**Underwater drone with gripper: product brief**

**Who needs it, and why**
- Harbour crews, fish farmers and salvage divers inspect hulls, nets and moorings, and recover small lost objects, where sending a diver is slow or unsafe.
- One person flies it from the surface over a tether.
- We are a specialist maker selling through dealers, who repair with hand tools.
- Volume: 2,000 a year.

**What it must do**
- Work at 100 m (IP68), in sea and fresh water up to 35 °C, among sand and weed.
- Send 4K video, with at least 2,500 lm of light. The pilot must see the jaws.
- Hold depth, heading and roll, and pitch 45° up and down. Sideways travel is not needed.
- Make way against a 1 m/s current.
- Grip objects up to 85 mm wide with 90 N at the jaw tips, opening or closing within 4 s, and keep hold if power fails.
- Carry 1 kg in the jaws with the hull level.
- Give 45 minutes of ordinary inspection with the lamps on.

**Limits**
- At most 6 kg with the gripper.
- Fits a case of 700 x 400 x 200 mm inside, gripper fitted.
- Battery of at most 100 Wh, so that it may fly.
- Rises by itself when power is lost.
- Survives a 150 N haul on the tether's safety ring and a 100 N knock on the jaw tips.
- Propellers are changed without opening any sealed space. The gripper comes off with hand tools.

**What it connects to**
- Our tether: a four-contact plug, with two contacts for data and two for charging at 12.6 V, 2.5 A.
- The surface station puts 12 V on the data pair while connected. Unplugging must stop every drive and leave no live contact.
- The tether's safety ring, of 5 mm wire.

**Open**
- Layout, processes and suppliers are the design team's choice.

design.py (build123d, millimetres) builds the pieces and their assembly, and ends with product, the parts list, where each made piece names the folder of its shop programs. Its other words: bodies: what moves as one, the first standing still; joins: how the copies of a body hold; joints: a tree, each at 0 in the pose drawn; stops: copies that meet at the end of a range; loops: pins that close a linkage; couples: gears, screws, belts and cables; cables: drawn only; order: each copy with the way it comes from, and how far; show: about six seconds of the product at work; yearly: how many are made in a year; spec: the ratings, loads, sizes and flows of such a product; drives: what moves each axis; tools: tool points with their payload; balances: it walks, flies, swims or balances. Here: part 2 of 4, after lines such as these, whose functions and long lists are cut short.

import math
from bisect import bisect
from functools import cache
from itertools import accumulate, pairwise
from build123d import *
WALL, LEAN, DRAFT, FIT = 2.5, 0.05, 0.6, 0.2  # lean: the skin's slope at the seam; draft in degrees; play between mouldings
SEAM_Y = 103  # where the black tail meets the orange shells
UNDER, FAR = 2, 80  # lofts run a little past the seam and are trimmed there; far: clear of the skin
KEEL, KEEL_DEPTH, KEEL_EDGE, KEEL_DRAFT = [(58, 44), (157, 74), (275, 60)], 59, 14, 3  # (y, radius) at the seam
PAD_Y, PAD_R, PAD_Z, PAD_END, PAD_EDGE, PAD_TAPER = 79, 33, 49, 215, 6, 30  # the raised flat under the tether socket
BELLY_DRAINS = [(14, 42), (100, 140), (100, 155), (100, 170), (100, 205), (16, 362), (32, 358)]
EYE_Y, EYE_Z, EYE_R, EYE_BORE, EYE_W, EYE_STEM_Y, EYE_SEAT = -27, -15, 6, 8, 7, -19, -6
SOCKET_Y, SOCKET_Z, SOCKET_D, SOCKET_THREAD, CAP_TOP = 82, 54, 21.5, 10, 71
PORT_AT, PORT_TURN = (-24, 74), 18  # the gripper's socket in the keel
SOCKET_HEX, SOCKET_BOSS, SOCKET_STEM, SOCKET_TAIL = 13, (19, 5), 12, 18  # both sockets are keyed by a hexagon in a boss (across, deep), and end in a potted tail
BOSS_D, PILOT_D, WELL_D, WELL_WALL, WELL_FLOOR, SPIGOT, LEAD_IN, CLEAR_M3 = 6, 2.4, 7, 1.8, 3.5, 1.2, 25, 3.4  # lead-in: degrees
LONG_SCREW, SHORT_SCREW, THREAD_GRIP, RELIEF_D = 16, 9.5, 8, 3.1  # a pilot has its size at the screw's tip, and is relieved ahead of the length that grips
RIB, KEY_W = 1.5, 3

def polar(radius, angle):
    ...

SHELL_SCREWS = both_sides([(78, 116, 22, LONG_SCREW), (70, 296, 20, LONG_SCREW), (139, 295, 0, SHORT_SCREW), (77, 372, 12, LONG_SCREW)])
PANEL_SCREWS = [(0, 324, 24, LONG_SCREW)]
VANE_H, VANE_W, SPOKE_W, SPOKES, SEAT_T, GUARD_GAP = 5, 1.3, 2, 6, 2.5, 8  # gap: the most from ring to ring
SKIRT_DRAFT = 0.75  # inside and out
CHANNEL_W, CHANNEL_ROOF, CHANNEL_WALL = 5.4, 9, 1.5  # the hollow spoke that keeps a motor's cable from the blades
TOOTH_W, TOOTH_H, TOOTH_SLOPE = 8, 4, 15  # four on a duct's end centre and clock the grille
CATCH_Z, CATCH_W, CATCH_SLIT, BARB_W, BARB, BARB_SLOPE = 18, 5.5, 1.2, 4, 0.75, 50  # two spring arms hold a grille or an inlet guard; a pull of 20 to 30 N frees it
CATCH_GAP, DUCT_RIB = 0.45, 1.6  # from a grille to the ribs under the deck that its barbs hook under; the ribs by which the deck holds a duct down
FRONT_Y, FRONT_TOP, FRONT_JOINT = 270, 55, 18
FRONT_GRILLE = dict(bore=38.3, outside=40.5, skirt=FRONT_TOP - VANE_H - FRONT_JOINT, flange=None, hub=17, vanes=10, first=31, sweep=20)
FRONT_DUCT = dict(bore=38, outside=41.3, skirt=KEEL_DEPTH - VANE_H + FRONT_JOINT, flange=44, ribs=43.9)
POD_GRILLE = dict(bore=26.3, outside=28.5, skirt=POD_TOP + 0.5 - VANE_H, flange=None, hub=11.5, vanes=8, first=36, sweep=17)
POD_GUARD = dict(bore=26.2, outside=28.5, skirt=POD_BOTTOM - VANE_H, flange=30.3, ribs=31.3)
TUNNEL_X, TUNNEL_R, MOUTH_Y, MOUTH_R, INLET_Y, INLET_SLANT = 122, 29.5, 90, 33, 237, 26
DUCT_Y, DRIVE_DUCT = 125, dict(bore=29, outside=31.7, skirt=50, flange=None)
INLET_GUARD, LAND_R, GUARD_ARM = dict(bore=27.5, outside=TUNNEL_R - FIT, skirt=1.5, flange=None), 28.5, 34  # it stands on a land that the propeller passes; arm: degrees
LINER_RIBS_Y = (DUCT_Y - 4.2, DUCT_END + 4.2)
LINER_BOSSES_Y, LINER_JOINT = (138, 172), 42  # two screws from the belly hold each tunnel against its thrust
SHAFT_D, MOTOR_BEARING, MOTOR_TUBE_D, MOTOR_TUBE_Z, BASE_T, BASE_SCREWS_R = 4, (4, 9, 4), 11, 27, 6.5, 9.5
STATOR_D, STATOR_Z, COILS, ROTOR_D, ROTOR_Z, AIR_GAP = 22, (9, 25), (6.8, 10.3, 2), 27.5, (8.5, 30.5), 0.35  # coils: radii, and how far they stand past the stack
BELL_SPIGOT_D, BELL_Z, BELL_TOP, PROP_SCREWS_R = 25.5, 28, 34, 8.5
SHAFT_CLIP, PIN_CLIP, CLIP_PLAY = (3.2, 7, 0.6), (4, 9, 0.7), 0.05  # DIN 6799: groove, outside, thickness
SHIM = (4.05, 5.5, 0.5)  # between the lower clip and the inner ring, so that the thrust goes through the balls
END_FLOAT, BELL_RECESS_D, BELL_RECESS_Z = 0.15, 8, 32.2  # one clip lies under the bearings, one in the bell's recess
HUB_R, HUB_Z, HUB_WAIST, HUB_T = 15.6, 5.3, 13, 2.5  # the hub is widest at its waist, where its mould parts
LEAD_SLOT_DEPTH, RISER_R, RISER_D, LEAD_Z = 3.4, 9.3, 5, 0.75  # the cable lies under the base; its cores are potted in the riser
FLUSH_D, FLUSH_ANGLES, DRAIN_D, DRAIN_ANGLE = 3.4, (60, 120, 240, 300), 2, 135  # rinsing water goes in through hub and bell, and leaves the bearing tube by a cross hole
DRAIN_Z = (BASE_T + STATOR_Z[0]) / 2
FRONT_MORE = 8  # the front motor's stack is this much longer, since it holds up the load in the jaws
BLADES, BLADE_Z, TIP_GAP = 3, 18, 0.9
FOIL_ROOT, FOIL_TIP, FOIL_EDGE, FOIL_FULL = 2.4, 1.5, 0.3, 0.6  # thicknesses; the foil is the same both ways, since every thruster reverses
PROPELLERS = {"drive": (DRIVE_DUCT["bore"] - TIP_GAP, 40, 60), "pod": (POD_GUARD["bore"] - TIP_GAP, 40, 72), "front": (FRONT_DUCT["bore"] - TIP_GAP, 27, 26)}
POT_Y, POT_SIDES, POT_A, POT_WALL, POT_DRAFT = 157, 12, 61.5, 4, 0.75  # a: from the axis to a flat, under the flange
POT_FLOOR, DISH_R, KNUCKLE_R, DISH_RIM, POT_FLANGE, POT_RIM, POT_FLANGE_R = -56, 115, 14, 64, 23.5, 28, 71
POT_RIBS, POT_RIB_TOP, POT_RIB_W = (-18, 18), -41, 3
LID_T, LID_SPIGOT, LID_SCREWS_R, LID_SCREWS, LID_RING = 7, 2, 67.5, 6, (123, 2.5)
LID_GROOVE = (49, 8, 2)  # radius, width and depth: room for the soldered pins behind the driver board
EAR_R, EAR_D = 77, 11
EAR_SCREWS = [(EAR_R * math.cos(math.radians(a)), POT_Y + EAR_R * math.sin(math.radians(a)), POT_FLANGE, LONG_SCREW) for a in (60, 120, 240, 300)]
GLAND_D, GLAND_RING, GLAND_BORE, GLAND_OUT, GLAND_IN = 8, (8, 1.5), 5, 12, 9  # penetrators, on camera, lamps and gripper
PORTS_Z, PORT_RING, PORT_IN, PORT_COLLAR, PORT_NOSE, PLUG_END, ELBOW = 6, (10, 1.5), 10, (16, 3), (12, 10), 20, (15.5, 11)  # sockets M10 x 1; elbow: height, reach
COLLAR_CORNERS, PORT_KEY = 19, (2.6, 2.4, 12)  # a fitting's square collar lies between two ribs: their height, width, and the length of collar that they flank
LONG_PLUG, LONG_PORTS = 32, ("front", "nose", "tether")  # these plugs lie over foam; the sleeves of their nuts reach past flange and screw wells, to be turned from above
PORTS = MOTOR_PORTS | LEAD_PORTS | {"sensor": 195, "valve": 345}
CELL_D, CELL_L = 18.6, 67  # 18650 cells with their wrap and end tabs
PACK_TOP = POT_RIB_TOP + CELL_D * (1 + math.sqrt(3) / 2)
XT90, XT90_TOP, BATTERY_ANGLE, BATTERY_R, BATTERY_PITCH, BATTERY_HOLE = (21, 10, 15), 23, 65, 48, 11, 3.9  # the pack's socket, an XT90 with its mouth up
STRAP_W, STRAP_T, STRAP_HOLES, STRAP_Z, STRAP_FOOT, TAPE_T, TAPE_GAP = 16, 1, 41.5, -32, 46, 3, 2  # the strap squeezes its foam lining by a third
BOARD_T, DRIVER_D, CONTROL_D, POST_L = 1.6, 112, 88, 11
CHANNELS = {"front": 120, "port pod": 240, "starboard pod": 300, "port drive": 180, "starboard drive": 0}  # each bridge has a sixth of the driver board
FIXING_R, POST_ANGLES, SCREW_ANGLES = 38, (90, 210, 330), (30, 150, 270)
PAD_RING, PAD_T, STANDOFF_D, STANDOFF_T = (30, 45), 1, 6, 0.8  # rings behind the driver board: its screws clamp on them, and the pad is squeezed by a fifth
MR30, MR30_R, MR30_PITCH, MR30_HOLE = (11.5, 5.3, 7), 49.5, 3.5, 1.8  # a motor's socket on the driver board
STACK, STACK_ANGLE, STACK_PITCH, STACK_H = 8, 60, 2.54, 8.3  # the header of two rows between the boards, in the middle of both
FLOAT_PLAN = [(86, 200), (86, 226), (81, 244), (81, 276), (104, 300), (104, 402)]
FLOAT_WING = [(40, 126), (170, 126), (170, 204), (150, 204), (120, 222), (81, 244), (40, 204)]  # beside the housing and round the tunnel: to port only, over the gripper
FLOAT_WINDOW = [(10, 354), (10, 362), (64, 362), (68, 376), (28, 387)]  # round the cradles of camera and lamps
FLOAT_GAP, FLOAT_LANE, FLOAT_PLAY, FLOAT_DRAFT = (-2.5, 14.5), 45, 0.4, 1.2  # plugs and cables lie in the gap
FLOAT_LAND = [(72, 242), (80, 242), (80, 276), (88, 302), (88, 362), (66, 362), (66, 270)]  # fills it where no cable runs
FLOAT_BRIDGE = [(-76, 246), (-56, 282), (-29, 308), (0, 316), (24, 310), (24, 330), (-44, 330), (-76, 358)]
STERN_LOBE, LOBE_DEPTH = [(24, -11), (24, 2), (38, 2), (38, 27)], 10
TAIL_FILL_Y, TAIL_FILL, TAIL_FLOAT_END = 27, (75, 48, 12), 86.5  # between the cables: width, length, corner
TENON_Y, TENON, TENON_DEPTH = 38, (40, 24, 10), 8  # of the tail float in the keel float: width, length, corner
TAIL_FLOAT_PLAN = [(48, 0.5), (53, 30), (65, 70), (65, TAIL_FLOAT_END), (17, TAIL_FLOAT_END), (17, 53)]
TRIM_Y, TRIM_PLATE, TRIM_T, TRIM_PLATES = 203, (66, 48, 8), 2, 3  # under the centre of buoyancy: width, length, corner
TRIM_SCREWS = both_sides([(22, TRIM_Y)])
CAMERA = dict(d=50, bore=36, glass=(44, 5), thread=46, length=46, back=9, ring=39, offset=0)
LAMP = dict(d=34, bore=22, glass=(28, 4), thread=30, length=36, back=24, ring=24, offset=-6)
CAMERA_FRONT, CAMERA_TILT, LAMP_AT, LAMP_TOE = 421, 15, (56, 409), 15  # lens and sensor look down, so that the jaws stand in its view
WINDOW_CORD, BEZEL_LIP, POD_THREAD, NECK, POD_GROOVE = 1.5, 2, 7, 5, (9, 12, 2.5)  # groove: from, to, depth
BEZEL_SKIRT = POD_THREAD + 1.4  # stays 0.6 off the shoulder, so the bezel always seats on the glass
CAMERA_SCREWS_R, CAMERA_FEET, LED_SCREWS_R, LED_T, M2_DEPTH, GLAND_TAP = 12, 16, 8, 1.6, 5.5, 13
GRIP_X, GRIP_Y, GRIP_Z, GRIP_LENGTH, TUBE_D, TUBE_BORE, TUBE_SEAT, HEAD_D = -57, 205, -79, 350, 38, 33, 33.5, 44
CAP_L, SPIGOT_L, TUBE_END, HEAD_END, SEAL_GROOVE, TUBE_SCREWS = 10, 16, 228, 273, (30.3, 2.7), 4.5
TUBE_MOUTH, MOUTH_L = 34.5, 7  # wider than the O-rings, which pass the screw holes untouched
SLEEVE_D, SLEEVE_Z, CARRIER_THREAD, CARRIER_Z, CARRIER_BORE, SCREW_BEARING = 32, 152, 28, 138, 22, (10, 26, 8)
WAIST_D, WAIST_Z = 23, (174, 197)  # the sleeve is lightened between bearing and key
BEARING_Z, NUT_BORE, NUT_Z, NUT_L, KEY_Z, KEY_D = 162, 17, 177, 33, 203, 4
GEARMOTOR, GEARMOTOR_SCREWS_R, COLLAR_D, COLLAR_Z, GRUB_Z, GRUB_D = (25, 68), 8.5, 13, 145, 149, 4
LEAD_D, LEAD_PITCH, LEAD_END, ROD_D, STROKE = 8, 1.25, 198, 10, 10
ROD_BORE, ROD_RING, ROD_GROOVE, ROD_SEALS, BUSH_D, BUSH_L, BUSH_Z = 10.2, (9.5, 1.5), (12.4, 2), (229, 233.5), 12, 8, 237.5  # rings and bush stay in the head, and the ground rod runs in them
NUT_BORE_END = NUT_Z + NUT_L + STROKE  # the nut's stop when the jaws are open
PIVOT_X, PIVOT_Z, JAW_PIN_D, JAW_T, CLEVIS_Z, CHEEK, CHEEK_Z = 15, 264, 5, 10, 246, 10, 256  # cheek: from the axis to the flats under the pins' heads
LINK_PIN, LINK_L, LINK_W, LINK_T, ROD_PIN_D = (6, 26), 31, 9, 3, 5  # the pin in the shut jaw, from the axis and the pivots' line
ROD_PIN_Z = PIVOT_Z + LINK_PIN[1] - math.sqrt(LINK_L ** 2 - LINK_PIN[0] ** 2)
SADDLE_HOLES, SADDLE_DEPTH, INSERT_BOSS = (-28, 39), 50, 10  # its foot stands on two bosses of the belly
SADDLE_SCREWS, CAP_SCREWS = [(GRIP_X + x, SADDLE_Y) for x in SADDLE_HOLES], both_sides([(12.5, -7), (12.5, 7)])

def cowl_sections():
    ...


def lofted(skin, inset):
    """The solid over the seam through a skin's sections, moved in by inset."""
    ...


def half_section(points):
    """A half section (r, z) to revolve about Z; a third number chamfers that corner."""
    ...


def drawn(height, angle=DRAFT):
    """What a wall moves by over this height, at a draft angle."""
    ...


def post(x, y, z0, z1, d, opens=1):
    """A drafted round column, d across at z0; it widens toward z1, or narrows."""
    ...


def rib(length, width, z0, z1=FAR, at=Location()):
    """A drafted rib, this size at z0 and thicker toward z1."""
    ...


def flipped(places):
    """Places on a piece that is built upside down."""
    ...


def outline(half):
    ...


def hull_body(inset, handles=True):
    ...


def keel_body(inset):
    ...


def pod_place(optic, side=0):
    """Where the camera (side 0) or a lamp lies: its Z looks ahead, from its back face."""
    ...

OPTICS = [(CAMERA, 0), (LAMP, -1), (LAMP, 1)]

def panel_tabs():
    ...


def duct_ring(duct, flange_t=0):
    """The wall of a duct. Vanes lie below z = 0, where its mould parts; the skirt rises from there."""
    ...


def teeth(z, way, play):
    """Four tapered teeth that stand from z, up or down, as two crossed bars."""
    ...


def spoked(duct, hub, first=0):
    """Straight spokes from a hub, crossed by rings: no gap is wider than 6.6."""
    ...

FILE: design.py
def cable_way():
    """The room for a motor's cable: from the seat's middle through the duct's wall, open to the outside."""
    return rib(FAR, CHANNEL_W, CHANNEL_ROOF, -VANE_H - 1, Pos(FAR / 2 + 1, 0))


def motor_duct(duct):
    """A duct whose guard carries the motor; the cable leaves toward +X, under the roof of a hollow spoke."""
    bore, outside, skirt = duct["bore"], duct["outside"], duct["skirt"]
    wide, inset = CHANNEL_W + 2 * CHANNEL_WALL, drawn(skirt, SKIRT_DRAFT) + 0.02
    with BuildPart() as part:
        add(duct_ring(duct, VANE_H - WALL - 0.1))
        add(spoked(duct, HUB_R, 1))
        revolve(half_section([(5.5, 0), (5.6, -SEAT_T), (HUB_R - 2.3, -SEAT_T), (HUB_R - 2, -VANE_H), (HUB_R - 0.3, -VANE_H), (HUB_R, 0)]), Axis.Z)
        with PolarLocations(BASE_SCREWS_R, 2, 90):
            Hole(CLEAR_M3 / 2)
        for start, z in ((HUB_R - 1.5, 0.5 - VANE_H), (HUB_R + 0.7, CHANNEL_ROOF + CHANNEL_WALL)):
            add(rib(bore + 0.6 - start, wide + 2 * drawn(CHANNEL_ROOF + CHANNEL_WALL - abs(z)), z, 0, Pos((bore + 0.6 + start) / 2, 0)))
        add(cable_way(), mode=Mode.SUBTRACT)
        if duct["flange"]:  # a notch for the shell's key, the ribs that the deck stands on, and the teeth for the grille
            root, crest = outside - 1.3, duct["ribs"] - drawn(skirt)
            add([rib(crest - root, DUCT_RIB, skirt, 0, Rot(Z=angle) * Pos((root + crest) / 2, 0)) for angle in range(45, 360, 90)])
            add(rib(8, KEY_W + 2 * FIT, 0.5, -VANE_H, Pos(0, outside + 4.3) * Rot(Z=90)), mode=Mode.SUBTRACT)
            add(turned([(bore + inset, skirt - 1), (outside - inset, skirt - 1), (outside - inset - 0.1, skirt + TOOTH_H + 1), (bore + inset + 0.1, skirt + TOOTH_H + 1)]) & teeth(skirt, 1, 0))
        else:  # a key that lies in the liner's seam
            add(rib(4, KEY_W - FIT, -VANE_H + 0.4, 0, Pos(-outside - 1, 0)))
    return part.part


def make_drive_duct():
    return motor_duct(DRIVE_DUCT)


def make_front_duct():
    return motor_duct(FRONT_DUCT)


def make_pod_guard():
    return motor_duct(POD_GUARD)


def barbs(section):
    """A section (r, z), as wide as a barb, toward +X and -X."""
    with BuildPart() as pair:
        with BuildSketch(Plane.XZ):
            for side in (-1, 1):
                Polygon(*[(side * r, z) for r, z in section][::side], align=None)
        extrude(amount=BARB_W / 2, both=True)
    return pair.solids()


def make_inlet_guard():
    """Snaps in from the tunnel's inlet. Two lengths of its rim are cut free as spring arms."""
    outside, skirt = INLET_GUARD["outside"], INLET_GUARD["skirt"]
    with BuildPart() as guard:
        add(duct_ring(INLET_GUARD))
        add(Rot(Z=-GUARD_ARM) * spoked(INLET_GUARD, 7))
        revolve(half_section([(3, 0), (3.2, -VANE_H), (6.9, -VANE_H), (7.2, 0)]), Axis.Z)
        add(barbs([(outside - 0.5, -(BARB + 0.5) / math.tan(math.radians(BARB_SLOPE))), (outside + BARB, 0), (outside - 0.5, skirt - 0.1)]))
        add([rib(5, CATCH_SLIT + FIT, -VANE_H - 1, skirt + 1, Rot(Z=angle) * Pos(outside - 1, BARB_W + 1)) for angle in (0, 180)], mode=Mode.SUBTRACT)
    return guard.part


def catch_face(size):
    """The outside of a grille's spring arm (r, z), from its root to the barb's crest."""
    foot, crest = size["outside"] + drawn(CATCH_Z), size["outside"] + FIT + BARB
    return [(size["outside"], 0), (foot, CATCH_Z), (crest, CATCH_Z + (crest - foot) / math.tan(math.radians(BARB_SLOPE)))]


def grille(size, hand):
    """Swirled vanes round a domed, dished hub. The outside is -Z. It snaps in from there, so that the propeller can be reached."""
    hub, bore, outside = size["hub"], size["bore"], size["outside"]
    with BuildPart() as vane:
        with BuildSketch(Plane.XY.reverse()):
            with BuildLine(mode=Mode.PRIVATE):
                bow = ThreePointArc(polar(hub - 0.7, 0), polar((hub + bore) / 2, hand * size["sweep"] * 0.22), polar(bore + 0.3, hand * size["sweep"]))
            SlotArc(bow, VANE_W + 0.3)
        extrude(amount=VANE_H - 0.6, taper=2)
    crown, dish = -VANE_H - hub / 9, hub * 0.55
    with BuildPart() as part:
        add(duct_ring(size))
        with BuildSketch(Plane.XZ):
            with BuildLine():
                Polyline((hub - 0.1, 1.4 - VANE_H), (hub, 0), (hub - 1.8, 0), (hub - 2, 2.8 - VANE_H), (dish, crown + 2.4), (0, crown + 2.6), (0, crown + 0.6), (dish - 0.6, crown + 0.6), (dish, crown))
                TangentArc((dish, crown), (hub - 0.1, 1.4 - VANE_H), tangent=(1, 0.12))
            make_face()
        revolve(axis=Axis.Z)
        with PolarLocations(0, size["vanes"], -hand * size["first"]):
            add(vane.part)
        add(spoked(size, hub, SPOKES))  # the rings alone, which keep fingers from the blades
        add(teeth(size["skirt"], -1, FIT / 2), mode=Mode.SUBTRACT)
        add(barbs([(outside - 0.8, 0), *catch_face(size), (outside - 0.8, CATCH_Z + 6)]))  # with the slits beside them
        add([rib(6, CATCH_SLIT, 1, size["skirt"] + 1, Pos(x * (outside - 1), y * (CATCH_W + CATCH_SLIT) / 2)) for x in (-1, 1) for y in (-1, 1)], mode=Mode.SUBTRACT)
    return part.part


def make_front_grille():
    return grille(FRONT_GRILLE, 1)


def make_pod_grille(hand):
    return grille(POD_GRILLE, hand)


def blade_sections(kind, hand, section):
    """Radial sections along a blade; section(tip radius, height of its middle, share of the foil's full thickness) gives their corners."""
    radius, pitch, span = PROPELLERS[kind]
    wires = []
    for k in range(11):
        t = -math.cos(math.pi * (k + 1) / 12) / math.cos(math.pi / 12)
        angle = t * span / 2
        corners = section(radius - (radius - HUB_R) * 0.3 * t ** 4, BLADE_Z + pitch * angle / 360, max(1 - t * t, 0) ** FOIL_FULL)
        wires.append(Wire.make_polygon([(*polar(r, 180 / BLADES + hand * angle), z) for r, z in corners]))
    return wires


def flush_holes():
    return [polar(PROP_SCREWS_R, angle) for angle in FLUSH_ANGLES]


def make_propeller(kind, hand):
    """Three foil blades of even pitch on a hub that caps the rotor; hand 1 is right-handed."""
    bell_top = BELL_TOP + (FRONT_MORE if kind == "front" else 0)
    top = bell_top + HUB_T

    def foil(tip, z, share):
        at_root, at_tip = ((FOIL_EDGE + (thick - FOIL_EDGE) * share) / 2 for thick in (FOIL_ROOT, FOIL_TIP))
        return [(HUB_R - 0.9, z - at_root), (tip, z - at_tip), (tip, z + at_tip), (HUB_R - 0.9, z + at_root)]
    blade = Solid.make_loft(blade_sections(kind, hand, foil))
    low = HUB_WAIST - 2  # under a blade the hub has a pad, drafted the other way
    pad = Solid.make_loft(blade_sections(kind, hand, lambda tip, z, share: [(HUB_R - 0.6, low), (HUB_R + 0.1, low), (HUB_R + 0.1 + drawn(z - low, 1.2), z), (HUB_R - 0.6, z)]))
    with BuildPart() as propeller:
        revolve(half_section([(ROTOR_D / 2 + 0.5, HUB_Z), (HUB_R - 0.12, HUB_Z), (HUB_R, HUB_WAIST), (HUB_R - 0.4, top, 1.2), (0, top), (0, bell_top), (ROTOR_D / 2 + 0.1, bell_top)]), Axis.Z)
        with PolarLocations(0, BLADES):
            add([blade, pad])
        with Locations((0, 0, top)), PolarLocations(PROP_SCREWS_R, 2):
            Hole(CLEAR_M3 / 2, HUB_T + 1)
        with Locations((0, 0, top)), Locations(*flush_holes()):
            Hole(FLUSH_D / 2, HUB_T + 1)
    return propeller.part


_seat, _race = MOTOR_BEARING[1] / 2 + 0.012, MOTOR_BEARING[2]  # the outer rings are bonded in
MOTOR_BASE = [(_seat, 0, 0.2), (HUB_R, 0, 0.4), (HUB_R, HUB_Z - 0.6, 0.3), (ROTOR_D / 2 - 0.4, HUB_Z - 0.6), (ROTOR_D / 2 - 0.4, BASE_T, 0.3), (MOTOR_TUBE_D / 2 + 1, BASE_T), (MOTOR_TUBE_D / 2 + 1, STATOR_Z[0]),
              (MOTOR_TUBE_D / 2 - 0.015, STATOR_Z[0]), (MOTOR_TUBE_D / 2 - 0.015, MOTOR_TUBE_Z, 0.3), (_seat, MOTOR_TUBE_Z, 0.2), (_seat, MOTOR_TUBE_Z - _race), (_seat - 0.5, MOTOR_TUBE_Z - _race), (_seat - 0.5, _race), (_seat, _race)]
BELL = [(SHAFT_D / 2, MOTOR_TUBE_Z), (2.75, MOTOR_TUBE_Z), (2.75, BELL_Z), (BELL_SPIGOT_D / 2 - 0.02, BELL_Z, 0.3), (BELL_SPIGOT_D / 2 - 0.02, ROTOR_Z[1]), (ROTOR_D / 2, ROTOR_Z[1]),
        (ROTOR_D / 2, BELL_TOP, 0.4), (BELL_RECESS_D / 2, BELL_TOP), (BELL_RECESS_D / 2, BELL_RECESS_Z), (SHAFT_D / 2, BELL_RECESS_Z, 0.3)]
CLIPS_Z = (-END_FLOAT - SHIM[2] - SHAFT_CLIP[2] - CLIP_PLAY, BELL_RECESS_Z)  # where the shaft's two grooves begin
SHAFT_RUN, SHAFT_PRESS, SHAFT_ENDS = SHAFT_D - 0.006, SHAFT_D + 0.03, (-3, BELL_TOP - 0.2)


def clip_groove(clip, d, z):
    """Four corners of a half section, going up."""
    end = z + clip[2] + CLIP_PLAY
    return [(d / 2, z), (clip[0] / 2, z), (clip[0] / 2, end), (d / 2, end)]


MOTOR_SHAFT = [(0, SHAFT_ENDS[0]), (SHAFT_RUN / 2, SHAFT_ENDS[0], 0.3), *clip_groove(SHAFT_CLIP, SHAFT_RUN, CLIPS_Z[0]), (SHAFT_RUN / 2, MOTOR_TUBE_Z), (SHAFT_PRESS / 2, MOTOR_TUBE_Z),
               *clip_groove(SHAFT_CLIP, SHAFT_PRESS, CLIPS_Z[1]), (SHAFT_PRESS / 2, SHAFT_ENDS[1], 0.2), (0, SHAFT_ENDS[1])]
SPACER = [(SHAFT_D / 2 + 0.05, _race), (2.75, _race, 0.15), (2.75, MOTOR_TUBE_Z - _race, 0.15), (SHAFT_D / 2 + 0.05, MOTOR_TUBE_Z - _race)]


def lead_slot():
    with BuildSketch() as slot:
        SlotCenterPoint((HUB_R, 0), (RISER_R, 0), CHANNEL_W)
    return slot.sketch


def longer(points, more):
    """A motor's half section, with all that lies above the foot of its stack moved up."""
    return [(r, z + (more if z > STATOR_Z[0] else 0), *edge) for r, z, *edge in points]


def make_motor_base(more=0):
    with BuildPart() as base:
        revolve(half_section(longer(MOTOR_BASE, more)), Axis.Z)
        with PolarLocations(BASE_SCREWS_R, 2, 90):
            Hole(3 / 2)
        extrude(lead_slot(), amount=LEAD_SLOT_DEPTH, mode=Mode.SUBTRACT)
        with Locations((RISER_R, 0)):
            Hole(RISER_D / 2)
        add(side_hole(DRAIN_Z, MOTOR_TUBE_D / 2 + 1, DRAIN_D, MOTOR_TUBE_D + 3, DRAIN_ANGLE), mode=Mode.SUBTRACT)
    return base.part


def make_bell():
    with BuildPart() as bell:
        revolve(half_section(BELL), Axis.Z)
        with PolarLocations(PROP_SCREWS_R, 2):
            Hole(3 / 2)
        with Locations(*flush_holes()):
            Hole(FLUSH_D / 2)
    return bell.part


def turned(points):
    with BuildPart() as piece:
        revolve(half_section(points), Axis.Z)
    return piece.part


def make_motor_shaft(more=0):
    return turned(longer(MOTOR_SHAFT, more))


def make_bearing_spacer(more=0):
    """Between the inner rings, so that both bearings share the thrust."""
    return turned(longer(SPACER, more))


def make_stator(more=0):
    """Nine wound teeth on a yoke, coated in epoxy; the windings are one body with it"""
    (z0, z1), (inner, outer, overhang) = (STATOR_Z[0], STATOR_Z[1] + more), COILS
    with BuildPart() as stator:
        with BuildSketch(Plane.XY.offset(z0)):
            Circle(STATOR_D / 2)
            with PolarLocations(STATOR_D / 2, 9):
                Rectangle(6, 0.9, mode=Mode.SUBTRACT)
            Circle(MOTOR_TUBE_D / 2, mode=Mode.SUBTRACT)
        extrude(amount=z1 - z0)
        for z, end in ((z0, z0 - overhang), (z1, z1 + overhang)):
            revolve(half_section([(inner, z), (outer, z), (outer, end, 0.6), (inner, end, 0.6)]), Axis.Z)
    return stator.part


def make_magnet_ring(more=0):
    (z0, z1), bore = ROTOR_Z, STATOR_D / 2 + AIR_GAP
    return turned(longer([(bore, z0), (ROTOR_D / 2, z0), (ROTOR_D / 2, z1), (BELL_SPIGOT_D / 2, z1), (BELL_SPIGOT_D / 2, sum(STATOR_Z) - z0), (bore, sum(STATOR_Z) - z0)], more))


def pot_flat(z):
    return POT_A + (z - POT_FLANGE) * math.tan(math.radians(POT_DRAFT))


def port_place(angle):
    """On the outside of a flat of the pot, Z pointing out."""
    return Pos(0, POT_Y, PORTS_Z) * Rot(Z=angle) * Pos(pot_flat(PORTS_Z), 0) * Rot(Y=90 + POT_DRAFT)


def pot_body(inset, top):
    """The twelve flats, closed below by a sphere with a round knuckle."""
    corner = lambda flat, k: polar(flat / math.cos(math.pi / POT_SIDES), 360 * k / POT_SIDES)
    centre, rim = POT_FLOOR + DISH_R, DISH_RIM - inset
    with BuildPart() as body:
        with BuildSketch(Plane.XZ) as section:
            with Locations((0, centre)):
                Circle(DISH_R - inset)
            Rectangle(rim, 2 * FAR, align=(Align.MIN, Align.CENTER), mode=Mode.INTERSECT)
            fillet(section.vertices().group_by(Axis.X)[-1].sort_by(Axis.Y)[0], KNUCKLE_R - inset)
        revolve(axis=Axis.Z)
        add(Solid.make_loft([Wire.make_polygon([(*corner(pot_flat(z) - inset, k), z) for k in range(POT_SIDES)]) for z in (POT_FLOOR - 1, top)], ruled=True), mode=Mode.INTERSECT)
    return body.part


def lid_screws():
    return [polar(LID_SCREWS_R, 30 + 360 * k / LID_SCREWS) for k in range(LID_SCREWS)]


def make_housing(ports=True):
    floor, groove = POT_FLOOR + POT_WALL, (LID_RING[0] + LID_RING[1]) / 2
    with BuildPart() as room:
        add(pot_body(POT_WALL, POT_RIM + 1))
        for y in POT_RIBS:  # the cells lie across them, between fences
            add(rib(2 * POT_A, POT_RIB_W, POT_RIB_TOP, floor - 1, Pos(0, y)), mode=Mode.SUBTRACT)
            add([rib(8, POT_RIB_W - 0.4, POT_RIB_TOP + CELL_D * 0.7, floor - 1, Pos(side * (2 * CELL_D + 4.3), y)) for side in (-1, 1)], mode=Mode.SUBTRACT)
        add([post(0, side * STRAP_HOLES, STRAP_Z, floor - 1, BOSS_D + 0.5) for side in (-1, 1)], mode=Mode.SUBTRACT)
    with BuildPart() as pot:
        add(pot_body(0, POT_FLANGE + 1))
        with BuildSketch(Plane.XY.offset(POT_FLANGE)):
            Circle(POT_FLANGE_R)
            for x, y, *_ in EAR_SCREWS:
                SlotCenterPoint((x * 0.92, (y - POT_Y) * 0.92), (x, y - POT_Y), EAR_D)
        extrude(amount=POT_RIM - POT_FLANGE, taper=1)
        high, wide, long = PORT_KEY  # they clock each fitting and take the torque of its nut and its plug
        add([rib(high + 1, wide, PORTS_Z - long / 2, POT_FLANGE + 0.5, Rot(Z=angle) * Pos(pot_flat(PORTS_Z) + (high - 1) / 2, side * (PORT_COLLAR[0] + wide + 2 * FIT) / 2))
             for angle in PORTS.values() for side in (-1, 1)])
        add(room.part, mode=Mode.SUBTRACT)
        revolve(half_section([(groove - 1.55, POT_RIM - 1.95), (groove + 1.55, POT_RIM - 1.95), (groove + 1.7, POT_RIM + 1), (groove - 1.7, POT_RIM + 1)]), Axis.Z, mode=Mode.SUBTRACT)
        add([post(x, y, POT_FLANGE - 0.1, POT_RIM + 1, CLEAR_M3) for x, y in lid_screws() + [(x, y - POT_Y) for x, y, *_ in EAR_SCREWS]], mode=Mode.SUBTRACT)
        add([post(0, side * STRAP_HOLES, STRAP_Z - SHORT_SCREW - 1, STRAP_Z + 1, PILOT_D) for side in (-1, 1)], mode=Mode.SUBTRACT)
        if ports:
            add([Pos(0, -POT_Y) * port_place(angle) * Solid.make_cylinder((SOCKET_THREAD + FIT) / 2, 8, Plane.XY.offset(-6)) for angle in PORTS.values()], mode=Mode.SUBTRACT)
    return pot.part


LID = [(0, -LID_SPIGOT), (POT_A - POT_WALL - 0.3, -LID_SPIGOT, 0.8), (POT_A - POT_WALL - 0.3, 0), (POT_FLANGE_R, 0, 0.4), (POT_FLANGE_R, LID_T, 1), (0, LID_T)]
LID_TAP_DEPTH = 6


def fixings(angles=POST_ANGLES + SCREW_ANGLES):
    return [polar(FIXING_R, angle) for angle in angles]


def make_lid():
    radius, wide, deep = LID_GROOVE
    with BuildPart() as lid:
        revolve(half_section(LID), Axis.Z)
        with Locations(*lid_screws()):
            Hole(3 / 2)
        with Locations(*[(x, y, -LID_SPIGOT) for x, y in fixings()]):
            Cylinder(3 / 2, LID_TAP_DEPTH, align=(Align.CENTER, Align.CENTER, Align.MIN), mode=Mode.SUBTRACT)
        with BuildSketch(Plane.XY.offset(-LID_SPIGOT)):
            Circle(radius + wide / 2)
            Circle(radius - wide / 2, mode=Mode.SUBTRACT)
        extrude(amount=deep, mode=Mode.SUBTRACT)
    return lid.part


THERMISTOR_LEAD = (13, 39, XT90_TOP - 3)  # where it leaves the pack's protection board
XT90_AT = Rot(Z=BATTERY_ANGLE) * Pos(BATTERY_R, 0, XT90_TOP) * Rot(Z=90)


def make_battery_pack():
    """Nine 18650 cells, four under five, in a sleeve with insulated ends; z = 0 under it."""
    cells = [(CELL_D * (k - 1.5), CELL_D / 2) for k in range(4)] + [(CELL_D * (k - 2), PACK_TOP - POT_RIB_TOP - CELL_D / 2) for k in range(5)]
    with BuildPart() as pack:
        with BuildSketch(Plane.XZ):
            with Locations(*cells):
                Circle(CELL_D / 2 - 0.001)
            with Locations((0, (PACK_TOP - POT_RIB_TOP) / 2)):
                Trapezoid(4.4 * CELL_D, PACK_TOP - POT_RIB_TOP - 10, 65, rotation=180)
        extrude(amount=CELL_L / 2, both=True)
        with Locations((22, CELL_L / 2, XT90_TOP - 7)):  # its protection board and fuse carry the socket
            Box(22, 14, 8)
        extrude(XT90_AT * keyed_plan(XT90), amount=-10)
        with Locations(XT90_AT), GridLocations(BATTERY_PITCH, 1, 2, 1):
            Hole(4.5 / 2, 8.5)
    return pack.part


def keyed_plan(size):
    """An XT90 or MR30: two cut corners let it in one way only."""
    with BuildSketch() as plan:
        Rectangle(*size[:2])
        chamfer(plan.vertices().group_by(Axis.X)[0], size[1] * 0.3)
    return plan.sketch


def keyed_plug(size, pitch, poles, pin, length):
    with BuildPart() as plug:
        extrude(keyed_plan(size), amount=size[2])
        with GridLocations(pitch, 1, poles, 1):
            Cylinder(pin / 2, 2 * length)
    return plug.part


def make_battery_plug():
    return keyed_plug(XT90, BATTERY_PITCH, 2, 4.5, 8)


def make_phase_plug():
    return keyed_plug(MR30, MR30_PITCH, 3, 2, 4.5)


def make_phase_socket():
    with BuildPart() as socket:
        add(keyed_plug(MR30, MR30_PITCH, 3, MR30_HOLE - 0.2, BOARD_T + 1))
        with Locations((0, 0, MR30[2])), GridLocations(MR30_PITCH, 1, 3, 1):
            Hole(2 / 2, 5)
    return socket.part


def make_stack_socket():
    with BuildPart() as socket:
        Box(2 * STACK_PITCH, STACK * STACK_PITCH, STACK_H, align=(Align.CENTER, Align.CENTER, Align.MIN))
        with Locations((0, 0, STACK_H)), GridLocations(STACK_PITCH, STACK_PITCH, 2, STACK):
            Hole(0.6, STACK_H - 1.5)
    return socket.part


STRAP_LEG, STRAP_HIGH, STRAP_BEND = CELL_L / 2 + TAPE_GAP, PACK_TOP + TAPE_GAP - STRAP_Z, 1


def make_battery_strap():
    """A hat over the pack; z = 0 under its feet."""
    with BuildPart() as strap:
        with BuildSketch(Plane.YZ) as section:
            half = [(STRAP_LEG, STRAP_HIGH), (STRAP_LEG, 0), (STRAP_FOOT, 0), (STRAP_FOOT, STRAP_T), (STRAP_LEG + STRAP_T, STRAP_T), (STRAP_LEG + STRAP_T, STRAP_HIGH + STRAP_T)]
            Polygon(*outline(half), align=None)
            for corners, radius in (((0, 4), STRAP_BEND), ((1, 5), STRAP_BEND + STRAP_T)):
                fillet([section.vertices().sort_by_distance((side * half[k][0], half[k][1]))[0] for k in corners for side in (-1, 1)], radius)
        extrude(amount=STRAP_W / 2, both=True)
        with GridLocations(1, 2 * STRAP_HOLES, 1, 2):
            Hole(CLEAR_M3 / 2)
    return strap.part


def make_strap_lining():
    """Foam tape, stuck inside the hat and drawn at its free thickness."""
    with BuildPart() as tape:
        with BuildSketch(Plane.YZ) as section:
            Polygon(*outline([(STRAP_LEG, STRAP_HIGH), (STRAP_LEG, 2), (STRAP_LEG - TAPE_T, 2), (STRAP_LEG - TAPE_T, STRAP_HIGH - TAPE_T)]), align=None)
            fillet(section.vertices().group_by(Axis.Y)[-1], STRAP_BEND)
        extrude(amount=STRAP_W / 2 - 0.5, both=True)
    return tape.part


def on_board(angle, out, aside=0):
    """A place on a board, by its angle in the housing; both boards hang with their parts down."""
    return Rot(Z=-angle) * Pos(out, aside)


def round_board(d, angles, pins=()):
    with BuildPart() as board:
        with BuildSketch():
            Circle(d / 2)
            for hole, place in [*((3.2, on_board(angle, FIXING_R)) for angle in angles), *pins]:
                with Locations(place):
                    Circle(hole / 2, mode=Mode.SUBTRACT)
        extrude(amount=BOARD_T)
    return board.part


def make_driver_board():
    pins = [(MR30_HOLE, on_board(angle, MR30_R, k * MR30_PITCH)) for angle in CHANNELS.values() for k in (-1, 0, 1)]
    return round_board(DRIVER_D, POST_ANGLES + SCREW_ANGLES, pins + [(BATTERY_HOLE, on_board(BATTERY_ANGLE, BATTERY_R, side * BATTERY_PITCH / 2)) for side in (-1, 1)])


def make_control_board():
    return round_board(CONTROL_D, POST_ANGLES)


PAD_HOLE = STANDOFF_D + 0.4


def make_thermal_pad():
    """Carries the transistors' heat into the lid."""
    with BuildPart() as pad:
        with BuildSketch():
            Circle(PAD_RING[1])
            Circle(PAD_RING[0], mode=Mode.SUBTRACT)
            with Locations(*fixings()):
                Circle(PAD_HOLE / 2, mode=Mode.SUBTRACT)
        extrude(amount=PAD_T)
    return pad.part

def make_post():
    with BuildPart() as spacer:
        with BuildSketch():
            RegularPolygon(5.5 / 2, 6, major_radius=False)
        extrude(amount=POST_L)
        with Locations((0, 0, POST_L)):
            Cylinder(3 / 2, 6, align=(Align.CENTER, Align.CENTER, Align.MIN))
        Cylinder(3 / 2, 6, align=(Align.CENTER, Align.CENTER, Align.MIN), mode=Mode.SUBTRACT)
    return spacer.part


def ring_groove(ring):
    """Under a fitting's head, which seals on z = 0."""
    middle = sum(ring) / 2
    return half_section([(ring[0] / 2, 0), (middle + 1.2, 0), (middle + 1.2, 1.15), (ring[0] / 2, 1.15)])


def make_penetrator():
    """An M8 fitting with a hexagon head; the cable is potted in its bore."""
    with BuildPart() as fitting:
        with BuildSketch():
            RegularPolygon(13 / 2, 6, major_radius=False)
        extrude(amount=4)
        revolve(half_section([(0, -GLAND_IN), (GLAND_D / 2, -GLAND_IN, 0.6), (GLAND_D / 2, 1.5), (4.6, 4), (4.4, GLAND_OUT, 0.5), (0, GLAND_OUT)]), Axis.Z)
        revolve(ring_groove(GLAND_RING), Axis.Z, mode=Mode.SUBTRACT)
        Hole(GLAND_BORE / 2)
    return fitting.part


def port_fitting(d, out):
    """An M10 x 1 fitting for the housing's wall, with a square collar and a nose."""
    collar, thick = PORT_COLLAR
    with BuildPart() as fitting:
        revolve(half_section([(0, -PORT_IN), (SOCKET_THREAD / 2, -PORT_IN, 0.5), (SOCKET_THREAD / 2, 0), (d / 2, thick), (d / 2, out, 0.5), (0, out)]), Axis.Z)
        with BuildSketch():
            Circle(COLLAR_CORNERS / 2)
            Rectangle(collar, collar, mode=Mode.INTERSECT)
        extrude(amount=thick)
        revolve(ring_groove(PORT_RING), Axis.Z, mode=Mode.SUBTRACT)
    return fitting.part


def make_port_socket():
    return port_fitting(*PORT_NOSE)


def make_depth_sensor():
    return port_fitting(10, 8)


def make_relief_valve():
    """Lets out the gas of a failing cell; the vacuum test is made through it."""
    return port_fitting(14, 14)


def make_plug(kind, outlets=((0, 0),)):
    """Its nut screws onto a socket's keyed nose, and its back is potted. An angled one leads off toward +Y; a long one has a sleeve on its nut, and an outlet for each lead."""
    (d, nose), (collar, thick), sleeve = PORT_NOSE, PORT_COLLAR, LONG_PLUG - 2
    tail = {"straight": [(5.5, nose + 1), (5.5, nose + 4), (4.2, PLUG_END), (0, PLUG_END)], "angled": [(5.5, nose + 1), (5.5, PLUG_END, 1.5), (0, PLUG_END)],
            "long": [(7, nose + 2), (7, sleeve, 0.5), (0, sleeve)]}[kind]
    with BuildPart() as plug:
        revolve(half_section([(d / 2, thick + 0.5), (collar / 2, thick + 0.5), (collar / 2, nose + 1), *tail, (0, nose), (d / 2, nose)]), Axis.Z)
        if kind == "long":
            with Locations((0, 0, sleeve)), Locations(*outlets):
                Cylinder(4 if len(outlets) == 1 else 2.4, LONG_PLUG - sleeve, align=(Align.CENTER, Align.CENTER, Align.MIN))
        if kind == "angled":
            with Locations((0, 0, ELBOW[0])):
                Cylinder(3.8, ELBOW[1], rotation=(-90, 0, 0), align=(Align.CENTER, Align.CENTER, Align.MIN))
    return plug.part


# With gripper, wiring and three trim plates the vehicle hangs about 3 degrees nose down in the sea and rises with 0.7 N, at 100 m with 0.4 N. A plate is 0.4 N; in fresh water all three come off.
# Without the gripper, a stainless bar 38 x 60 is clamped in the saddle; it is left out
def float_cores(side):
    """The room for camera, lamps and the port tunnel, which lies toward side."""
    optics = [pod_place(optic, place) * Rot(Z=90) * Solid.make_cylinder(optic["d"] / 2 + FLOAT_PLAY, FAR, Plane.XY.offset(NECK)) for optic, place in OPTICS]
    return [*optics, Solid.make_cylinder(DRIVE_DUCT["outside"] + FIT + WALL + FLOAT_PLAY, 2 * FAR, Plane((side * TUNNEL_X, SEAM_Y, 0), x_dir=(0, 0, -1), z_dir=(0, 1, 0)))]


def float_body(z0, side, openings):
    """Foam that fills the hull from z0 out to the skin; port lies toward side."""
    with BuildPart() as foam:
        with BuildSketch(Plane.XY.offset(z0)) as plan:
            Polygon(*outline(FLOAT_PLAN), align=None)
            Polygon(*(FLOAT_WING if side > 0 else flipped(FLOAT_WING)[::-1]), align=None)
            Polygon(*outline(FLOAT_WINDOW), align=None, mode=Mode.SUBTRACT)
            fillet(plan.vertices(), 3)
            add(openings, mode=Mode.SUBTRACT)
        extrude(amount=56 - z0, taper=FLOAT_DRAFT)
        add(hull_body(WALL + FLOAT_PLAY, False), mode=Mode.INTERSECT)
        add([*float_cores(side), rib(86, RIB + 2, z0 - 1, at=Pos(side * (TUNNEL_X + 7), LINER_RIBS_Y[1]))], mode=Mode.SUBTRACT)
    return foam.part


FLOAT_SCREWS = SHELL_SCREWS[2:4] + SHELL_SCREWS[6:] + PANEL_SCREWS


def make_upper_float():
    with BuildSketch() as openings:
        with Locations((0, POT_Y)):
            Circle(POT_FLANGE_R + 0.8)
        with Locations((0, (POT_Y + FRONT_Y) / 2)):
            SlotCenterToCenter(FRONT_Y - POT_Y, 2 * FLOAT_LANE, rotation=90)
    with BuildPart() as foam:
        add(float_body(FLOAT_GAP[1], -1, openings.sketch))
        add([post(x, y, FLOAT_GAP[1] - 1, FAR, 11.2) for x, y, *_ in FLOAT_SCREWS], mode=Mode.SUBTRACT)
        add([rib(10, 14, under - 2.4, at=Pos(x, y)) for x, y, under in panel_tabs() if y > POT_Y + POT_A], mode=Mode.SUBTRACT)
        add([post(-TUNNEL_X, y, LINER_JOINT + SPIGOT + 1, FLOAT_GAP[1], BOSS_D + 2) for y in LINER_BOSSES_Y], mode=Mode.SUBTRACT)
    return foam.part


def make_lower_float():  # upside down like its shell
    z0, land = -FLOAT_GAP[0], -FLOAT_GAP[1]
    with BuildSketch() as openings:
        with Locations((0, POT_Y)):
            RegularPolygon(POT_A + 0.8, POT_SIDES, major_radius=False)
        with Locations((0, FRONT_Y)):
            Circle(FRONT_DUCT["outside"] + 0.6)
            with PolarLocations(FRONT_DUCT["ribs"] - 2, 4, 45):
                Circle(3)
        with Locations((FRONT_DUCT["outside"], FRONT_Y - 3)):  # the front motor's cable goes down here
            RectangleRounded(24, 24, 5)
    with BuildPart() as lands:
        with BuildSketch(Plane.XY.offset(FLOAT_GAP[0])) as plan:
            for corners in (FLOAT_LAND, flipped(FLOAT_LAND)[::-1], FLOAT_BRIDGE):
                Polygon(*corners, align=None)
            fillet(plan.vertices(), 2)
        extrude(amount=FLOAT_GAP[1] - FLOAT_GAP[0], taper=FLOAT_DRAFT)
    with BuildPart() as foam:
        add(float_body(z0, 1, openings.sketch))
        add(Rot(Y=180) * lands.part)
        well = turned([(0, land - 1), (6.2, land - 1), (5.8, z0), (7, FAR), (0, FAR)])
        with Locations(*[(x, y) for x, y, *_ in FLOAT_SCREWS + EAR_SCREWS[:2]]):
            add(well, mode=Mode.SUBTRACT)
        add([post(TUNNEL_X, y, TUNNEL_R, FAR, WELL_D + 2 * WELL_WALL + FLOAT_PLAY) for y in LINER_BOSSES_Y], mode=Mode.SUBTRACT)
        add([post(x, y, z0, FAR, 6) for x, y in BELLY_DRAINS if abs(x - TUNNEL_X) < TUNNEL_R], mode=Mode.SUBTRACT)
        add([post(x, y, SADDLE_DEPTH - 7.5, FAR, 10) for x, y in flipped(SADDLE_SCREWS[1:])], mode=Mode.SUBTRACT)
    return foam.part


def make_trim_plate():
    with BuildPart() as plate:
        with BuildSketch():
            RectangleRounded(*TRIM_PLATE)
            with Locations(*[(x, y - TRIM_Y) for x, y in TRIM_SCREWS]):
                Circle(4.5 / 2, mode=Mode.SUBTRACT)
        extrude(amount=TRIM_T)
    return plate.part


def make_tail_float():
    with BuildPart() as lobe:  # hangs in the tail behind the keel
        with BuildSketch(Plane.XY.offset(FLOAT_GAP[1])) as plan:
            Polygon(*outline(STERN_LOBE), align=None)
            fillet(plan.vertices().filter_by(lambda v: v.Y < STERN_LOBE[-1][1] - 1), 3)
        extrude(amount=-LOBE_DEPTH - FLOAT_GAP[1], taper=FLOAT_DRAFT)
        add(post(0, KEEL[0][0], FLOAT_GAP[1] + 1, -FAR, 2 * (KEEL[0][1] + FLOAT_PLAY)), mode=Mode.SUBTRACT)
    with BuildPart() as foam:
        with BuildSketch(Plane.XY.offset(FLOAT_GAP[1])) as plan:
            Polygon(*outline(TAIL_FLOAT_PLAN), align=None)
            fillet(plan.vertices(), 5)
        extrude(amount=PAD_Z - FLOAT_GAP[1], taper=FLOAT_DRAFT)
        add(Pos(Z=-FLOAT_PLAY) * lofted(cowl_sections, WALL), mode=Mode.INTERSECT)
        add([post(x, y, FLOAT_GAP[1] - 1, FAR, EAR_D + FLOAT_PLAY) for x, y, *_ in EAR_SCREWS[2:]], mode=Mode.SUBTRACT)
        with BuildSketch(Plane.XY.offset(FLOAT_GAP[1])), Locations((0, TAIL_FILL_Y)):
            RectangleRounded(*TAIL_FILL)
        extrude(amount=FLOAT_PLAY - FLOAT_GAP[1], taper=FLOAT_DRAFT)
        with BuildSketch(Plane.XY.offset(FLOAT_PLAY)), Locations((0, TENON_Y)):
            RectangleRounded(*TENON)
        extrude(amount=FLOAT_GAP[0] - TENON_DEPTH - FLOAT_PLAY, taper=FLOAT_DRAFT)
        add(lobe.part)
    return foam.part


def make_keel_float():  # upside down like its shell
    with BuildPart() as foam:
        with BuildSketch(Plane.XY.offset(-FLOAT_GAP[0])):
            Rectangle(2 * FAR, TAIL_FLOAT_END, align=(Align.CENTER, Align.MIN))
            with Locations((-PORT_AT[0], TAIL_FLOAT_END)):  # round the gripper's socket
                SlotCenterToCenter(2 * (TAIL_FLOAT_END - PORT_AT[1]), 23, rotation=90, mode=Mode.SUBTRACT)
        extrude(amount=KEEL_DEPTH, taper=FLOAT_DRAFT)
        add(keel_body(WALL + FLOAT_PLAY), mode=Mode.INTERSECT)
        add([post(x, y, -z, FAR, WELL_D + 2 * WELL_WALL + FLOAT_PLAY) for x, y, z, _ in EAR_SCREWS[2:]], mode=Mode.SUBTRACT)
        with BuildSketch(Plane.XY), Locations((0, TENON_Y)):
            RectangleRounded(TENON[0] + FIT, TENON[1] + FIT, TENON[2])
        extrude(amount=TENON_DEPTH - FLOAT_GAP[0], taper=FLOAT_DRAFT, mode=Mode.SUBTRACT)
    return foam.part


def optic_profile(size):
    outside, thread, length, (start, end, depth) = size["d"] / 2, size["thread"] / 2, size["length"], POD_GROOVE
    shoulder = length - POD_THREAD - 2
    return [(0, 0), (outside, 0, 0.5), (outside, start), (outside - depth, start), (outside - depth, end), (outside, end), (outside, shoulder, 0.3), (thread - 0.8, shoulder), (thread - 0.8, shoulder + 2),
            (thread, shoulder + 2), (thread, length, 0.6), (size["bore"] / 2, length), (size["bore"] / 2, size["back"]), (0, size["back"])]


def window_groove(size):
    """Inner and outer radius and depth of the O-ring's groove under the window."""
    middle = (size["ring"] + WINDOW_CORD) / 2
    return middle - 1, middle + 1, 1.15


def optic_body(size, screws_r):
    inner, outer, depth = window_groove(size)
    with BuildPart() as body:
        revolve(half_section(optic_profile(size)), Axis.Z)
        with BuildSketch(Plane.XY.offset(size["length"])):
            Circle(outer)
            Circle(inner, mode=Mode.SUBTRACT)
        extrude(amount=-depth, mode=Mode.SUBTRACT)
        with BuildSketch(), GridLocations(size["d"], 1, 2, 1):  # flats that keep it from turning in its cradle
            Rectangle(2 * NECK, size["d"])
        extrude(amount=NECK, mode=Mode.SUBTRACT)
        with Locations((0, size["offset"])):
            Cylinder(GLAND_D / 2, 2 * GLAND_TAP, mode=Mode.SUBTRACT)
            Hole(GLAND_BORE / 2)
        with Locations((0, 0, size["back"])), PolarLocations(screws_r, 2):
            Cylinder(2 / 2, 2 * M2_DEPTH, mode=Mode.SUBTRACT)
    return body.part


def make_camera_body():
    return optic_body(CAMERA, CAMERA_SCREWS_R)


def make_lamp_body():
    return optic_body(LAMP, LED_SCREWS_R)


def bezel_profile(size):
    outside, thread, length, (glass, thick) = size["d"] / 2, size["thread"] / 2, size["length"], size["glass"]
    start, seat = length - BEZEL_SKIRT, length + thick
    return [(thread, start), (outside, start, 0.3), (outside, seat + BEZEL_LIP, 1), (size["bore"] / 2 + 1, seat + BEZEL_LIP, 0.8), (size["bore"] / 2 + 1, seat), (glass / 2 + 0.3, seat), (glass / 2 + 0.3, length + 2), (thread, length + 2)]


def make_camera_bezel():
    return turned(bezel_profile(CAMERA))


def make_lamp_bezel():
    return turned(bezel_profile(LAMP))


def make_window(size):
    glass, thick = size["glass"]
    return turned([(0, 0), (glass / 2, 0, 0.3), (glass / 2, thick, 0.3), (0, thick)])


def make_camera_module():
    """An encoder board and a bracket on two spacers. Sensor board and M12 lens are one unit, slanted together on the bracket's wedge; z = 0 on the pod's floor."""
    wide, sensor_z = 18, CAMERA_FEET + 2.5
    long = CAMERA["length"] - CAMERA["back"] - sensor_z - 2.5
    with BuildPart() as eye:
        Box(wide, wide, BOARD_T, align=(Align.CENTER, Align.CENTER, Align.MAX))
        revolve(half_section([(0, 0), (7.5, 0), (7.5, 6), (6, 6), (6, long - 5), (8, long - 5), (8, long, 0.5), (5, long), (0, long - 1)]), Axis.Z)
        with Locations((0, 0, -BOARD_T)):
            Box(wide - 4, wide / 2, 3, align=(Align.CENTER, Align.CENTER, Align.MAX))
    with BuildPart() as module:
        with PolarLocations(CAMERA_SCREWS_R, 2):
            Cylinder(2, CAMERA_FEET, align=(Align.CENTER, Align.CENTER, Align.MIN))
        with Locations((0, 0, CAMERA_FEET - 6)):
            Cylinder(CAMERA["bore"] / 2 - 1.5, BOARD_T)
        with Locations((0, 0, CAMERA_FEET - 2)):
            Box(2 * CAMERA_SCREWS_R, wide / 2, 2)
        add(Pos(0, 0, sensor_z) * Rot(X=-CAMERA_TILT) * eye.part)
        with PolarLocations(CAMERA_SCREWS_R, 2):
            Hole(1.1)
    return module.part


def make_led_module():
    with BuildPart() as module:
        Cylinder(LAMP["bore"] / 2 - 0.5, LED_T, align=(Align.CENTER, Align.CENTER, Align.MIN))
        with Locations((0, 0, LED_T)):
            Box(5, 5, 0.8, align=(Align.CENTER, Align.CENTER, Align.MIN))
            Sphere(2.4, arc_size1=0, align=(Align.CENTER, Align.CENTER, Align.MIN))
        with PolarLocations(LED_SCREWS_R, 2):
            Hole(1.1)
        with Locations((0, LAMP["offset"])):
            Hole(1.5)
    return module.part


def make_reflector():
    top, rim = LAMP["length"] - LAMP["back"] - LED_T - 0.3, LAMP["bore"] / 2 - 0.1
    return turned([(3.7, 0), (4.5, 0), (5.4, 2.5), (rim, top - 0.8), (rim, top), (rim - 0.8, top), (4.6, 2.8)])


# ======== Fittings on the hull
def make_tail_eye():
    """Takes the tether's safety ring. Lies along Z as it is milled: X is forward, Y up."""
    stem = EYE_STEM_Y - EYE_Y
    with BuildPart() as eye:
        with BuildSketch() as plan:
            Circle(EYE_R)
            Polygon((0, -EYE_R), (stem + EYE_W / 2, -2), (stem + EYE_W / 2, EYE_SEAT - EYE_Z), (stem - EYE_W / 2, EYE_SEAT - EYE_Z), (stem - EYE_W / 2 - 2.5, 0), align=None)
            fillet(plan.vertices().filter_by(lambda v: 2 < v.X < stem and 0 < v.Y < EYE_R), 2.2)
            Circle(EYE_BORE / 2, mode=Mode.SUBTRACT)
        extrude(amount=EYE_W)
        with Locations(Plane((stem, EYE_SEAT - EYE_Z, EYE_W / 2), z_dir=(0, 1, 0))):
            Hole(4 / 2, 7)
    return eye.part


SOCKET_BODY = (2, 8.5, 15)  # heights of its collar's underside and top, and of its threaded nose
CAP_GRIP = 0.08  # the soft cap is this much tighter than the nose


def socket_stem():
    """What lies inside the flooded hull: hexagon, thread, and the back shell in which the lead is potted."""
    with BuildPart() as stem:
        revolve(half_section([(0, -SOCKET_TAIL), (3, -SOCKET_TAIL), (4.2, -SOCKET_STEM), (SOCKET_THREAD / 2, -SOCKET_STEM, 0.5), (SOCKET_THREAD / 2, 0), (0, 0)]), Axis.Z)
        with BuildSketch():
            RegularPolygon(SOCKET_HEX / 2, 6, major_radius=False)
        extrude(amount=FIT - SOCKET_BOSS[1])
    return stem.part


def make_tether_socket():
    neck, collar, nose = SOCKET_BODY
    with BuildPart() as socket:
        add(socket_stem())
        revolve(half_section([(0, 0), (8, 0), (8, neck), (SOCKET_D / 2, neck, 0.6), (SOCKET_D / 2, collar, 0.6), (7.5, collar), (7.5, nose, 0.5), (5, nose), (5, collar), (0, collar)]), Axis.Z)
        with GridLocations(SOCKET_D + 2, 1, 2, 1):
            Box(4, 20, 30, mode=Mode.SUBTRACT)
        with Locations((0, 0, collar)), PolarLocations(2.5, 4, 45):
            Cylinder(0.6, 5, align=(Align.CENTER, Align.CENTER, Align.MIN))
    return socket.part


def make_socket_cap():
    """The cap, with the strap and ring that keep it on the socket."""
    (neck, collar, nose), top, bore = SOCKET_BODY, CAP_TOP - SOCKET_Z, 7.5 - CAP_GRIP / 2
    with BuildPart() as cap:
        revolve(half_section([(bore, collar + 0.2), (9.5, collar + 0.2), (9.5, top - 1.5), (SOCKET_D / 2, top - 1.5), (SOCKET_D / 2, top), (0, top), (0, nose), (bore, nose)]), Axis.Z)
        revolve(half_section([(8, 0.2), (SOCKET_D / 2, 0.2), (SOCKET_D / 2, 1.7), (8, 1.7)]), Axis.Z)
        with Locations((0, SOCKET_D / 2 + 0.5, top - 0.75)):
            Cylinder(3, 1.5)
        with BuildSketch(Plane.YZ):
            with Locations((-8.6, (top + 0.2) / 2)):
                SlotCenterToCenter(13, top - 0.2)
                SlotCenterToCenter(13, top - 3.2, mode=Mode.SUBTRACT)
            split(bisect_by=Plane.YZ.offset(-8.6), keep=Keep.BOTTOM)
        extrude(amount=3.5, both=True)
    return cap.part


def make_gripper_socket():
    (d, nose), (collar, thick) = PORT_NOSE, PORT_COLLAR
    with BuildPart() as socket:
        add(socket_stem())
        revolve(half_section([(0, 0), (collar / 2 + 1, 0), (collar / 2 + 1, thick), (d / 2, thick), (d / 2, nose, 0.5), (0, nose)]), Axis.Z)
    return socket.part


# ======== Gripper: its turned pieces lie along Z, with the jaws' pivots along Y
_tube, _spigot, _groove, PILOT_R = TUBE_D / 2, TUBE_SEAT / 2 - 0.05, SEAL_GROOVE[0] / 2, TUBE_MOUTH / 2 - 0.1
CAP_SEAL_Z, HEAD_SEAL_Z = CAP_L + SPIGOT_L - 3 - SEAL_GROOVE[1], TUBE_END - SPIGOT_L + 3
TUBE_SCREWS_Z, SIDE_TAP = (CAP_L + TUBE_SCREWS, TUBE_END - TUBE_SCREWS), 6
TUBE_BORE_END = [(TUBE_MOUTH / 2, 0, 0.4), (TUBE_MOUTH / 2, MOUTH_L), (TUBE_SEAT / 2, MOUTH_L + 1.5), (TUBE_SEAT / 2, SPIGOT_L + 1), (TUBE_BORE / 2, SPIGOT_L + 2)]  # radius, depth
GRIPPER_TUBE = [(_tube, CAP_L, 0.3), (_tube, TUBE_END, 0.3), *[(r, TUBE_END - depth, *edge) for r, depth, *edge in TUBE_BORE_END], *[(r, CAP_L + depth, *edge) for r, depth, *edge in reversed(TUBE_BORE_END)]]
REAR_CAP = [(0, 0), (_tube, 0, 0.6), (_tube, CAP_L), (PILOT_R, CAP_L), (PILOT_R, CAP_L + MOUTH_L), (_spigot, CAP_L + MOUTH_L + 1), (_spigot, CAP_SEAL_Z), (_groove, CAP_SEAL_Z),
            (_groove, CAP_SEAL_Z + SEAL_GROOVE[1]), (_spigot, CAP_SEAL_Z + SEAL_GROOVE[1]), (_spigot, CAP_L + SPIGOT_L, 0.8), (0, CAP_L + SPIGOT_L)]
HEAD = [(CARRIER_THREAD / 2, SLEEVE_Z), (SLEEVE_D / 2, SLEEVE_Z, 0.5), (SLEEVE_D / 2, WAIST_Z[0]), *[(WAIST_D / 2, z) for z in WAIST_Z], (SLEEVE_D / 2, WAIST_Z[1]),
        (SLEEVE_D / 2, TUBE_END - SPIGOT_L), (_spigot, TUBE_END - SPIGOT_L + 1), (_spigot, HEAD_SEAL_Z), (_groove, HEAD_SEAL_Z), (_groove, HEAD_SEAL_Z + SEAL_GROOVE[1]),
        (_spigot, HEAD_SEAL_Z + SEAL_GROOVE[1]), (_spigot, TUBE_END - MOUTH_L - 1), (PILOT_R, TUBE_END - MOUTH_L), (PILOT_R, TUBE_END), (HEAD_D / 2, TUBE_END, 2), (HEAD_D / 2, HEAD_END, 3),
        (BUSH_D / 2 + 0.25, HEAD_END), (BUSH_D / 2 + 0.25, CLEVIS_Z), (BUSH_D / 2, CLEVIS_Z - 0.5), (BUSH_D / 2, BUSH_Z), (ROD_BORE / 2, BUSH_Z),
        *[point for z in ROD_SEALS[::-1] for point in ((ROD_BORE / 2, z + ROD_GROOVE[1]), (ROD_GROOVE[0] / 2, z + ROD_GROOVE[1]), (ROD_GROOVE[0] / 2, z), (ROD_BORE / 2, z))],
        (ROD_BORE / 2, NUT_BORE_END), (NUT_BORE / 2, NUT_BORE_END),
        (NUT_BORE / 2, BEARING_Z + SCREW_BEARING[2] + 1), (SCREW_BEARING[1] / 2 - 2, BEARING_Z + SCREW_BEARING[2] + 1), (SCREW_BEARING[1] / 2 - 2, BEARING_Z + SCREW_BEARING[2]), (SCREW_BEARING[1] / 2, BEARING_Z + SCREW_BEARING[2]),
        (SCREW_BEARING[1] / 2, BEARING_Z + 0.5), (CARRIER_THREAD / 2, BEARING_Z + 0.5)]
CARRIER = [(4, CARRIER_Z), (CARRIER_THREAD / 2 - 0.8, CARRIER_Z, 0.4), (CARRIER_THREAD / 2 - 0.8, SLEEVE_Z), (CARRIER_THREAD / 2, SLEEVE_Z + 0.8), (CARRIER_THREAD / 2, BEARING_Z - 2), (SCREW_BEARING[1] / 2 - 0.2, BEARING_Z - 0.8),
           (SCREW_BEARING[1] / 2 - 0.2, BEARING_Z), (CARRIER_BORE / 2, BEARING_Z), (CARRIER_BORE / 2, CARRIER_Z + 3), (4, CARRIER_Z + 3)]
_journal = BEARING_Z + SCREW_BEARING[2] - 2
LEAD_SCREW = [(SHAFT_D / 2, COLLAR_Z, 0.3), (COLLAR_D / 2, COLLAR_Z, 0.4), (COLLAR_D / 2, BEARING_Z), (SCREW_BEARING[0] / 2, BEARING_Z), (SCREW_BEARING[0] / 2, _journal, 0.3), (LEAD_D / 2 - 0.8, _journal), (LEAD_D / 2 - 0.8, _journal + 2),
              (LEAD_D / 2, _journal + 2), (LEAD_D / 2, LEAD_END, 0.8), (0, LEAD_END), (0, COLLAR_Z + 10), (SHAFT_D / 2, COLLAR_Z + 10)]
DRIVE_NUT = [(LEAD_D / 2, NUT_Z), (NUT_BORE / 2 - 0.1, NUT_Z, 0.5), (NUT_BORE / 2 - 0.1, NUT_Z + NUT_L, 0.5), (LEAD_D / 2, NUT_Z + NUT_L)]
_rod, _shoulder, FORK = ROD_D / 2 - 0.03, NUT_Z + NUT_L, (2 * LINK_T + 0.4, 6)  # the fork: width, depth behind the pin
FORK_D, FORK_Z = 12, ROD_PIN_Z - FORK[1] - 3  # the rod's head, which leaves the fork its metal beside the pin
PUSH_ROD = [(0, LEAD_END + 1), (LEAD_D / 2, LEAD_END + 1, 0.8), (LEAD_D / 2, _shoulder - 2), (LEAD_D / 2 - 0.8, _shoulder - 2), (LEAD_D / 2 - 0.8, _shoulder), (_rod, _shoulder, 0.6),
            (_rod, FORK_Z - 1), (FORK_D / 2, FORK_Z), (FORK_D / 2, ROD_PIN_Z + 4.5, 0.5), (0, ROD_PIN_Z + 4.5)]
KEYWAY = (KEY_D + 0.2, 2.5, KEY_Z + 2)  # width, depth, end: it is open at the rear and runs past the key, which only takes the torque


def side_hole(z, radius, d, depth, angle=0):
    """A hole drilled toward the axis from this radius."""
    return Solid.make_cylinder(d / 2, depth + 1, Plane((*polar(radius + 1, angle), z), z_dir=(*polar(-1, angle), 0)))


def make_gripper_tube():
    with BuildPart() as tube:
        revolve(half_section(GRIPPER_TUBE), Axis.Z)
        add([side_hole(z, _tube, 3.2, 4, angle) for z in TUBE_SCREWS_Z for angle in (0, 180)], mode=Mode.SUBTRACT)
    return tube.part
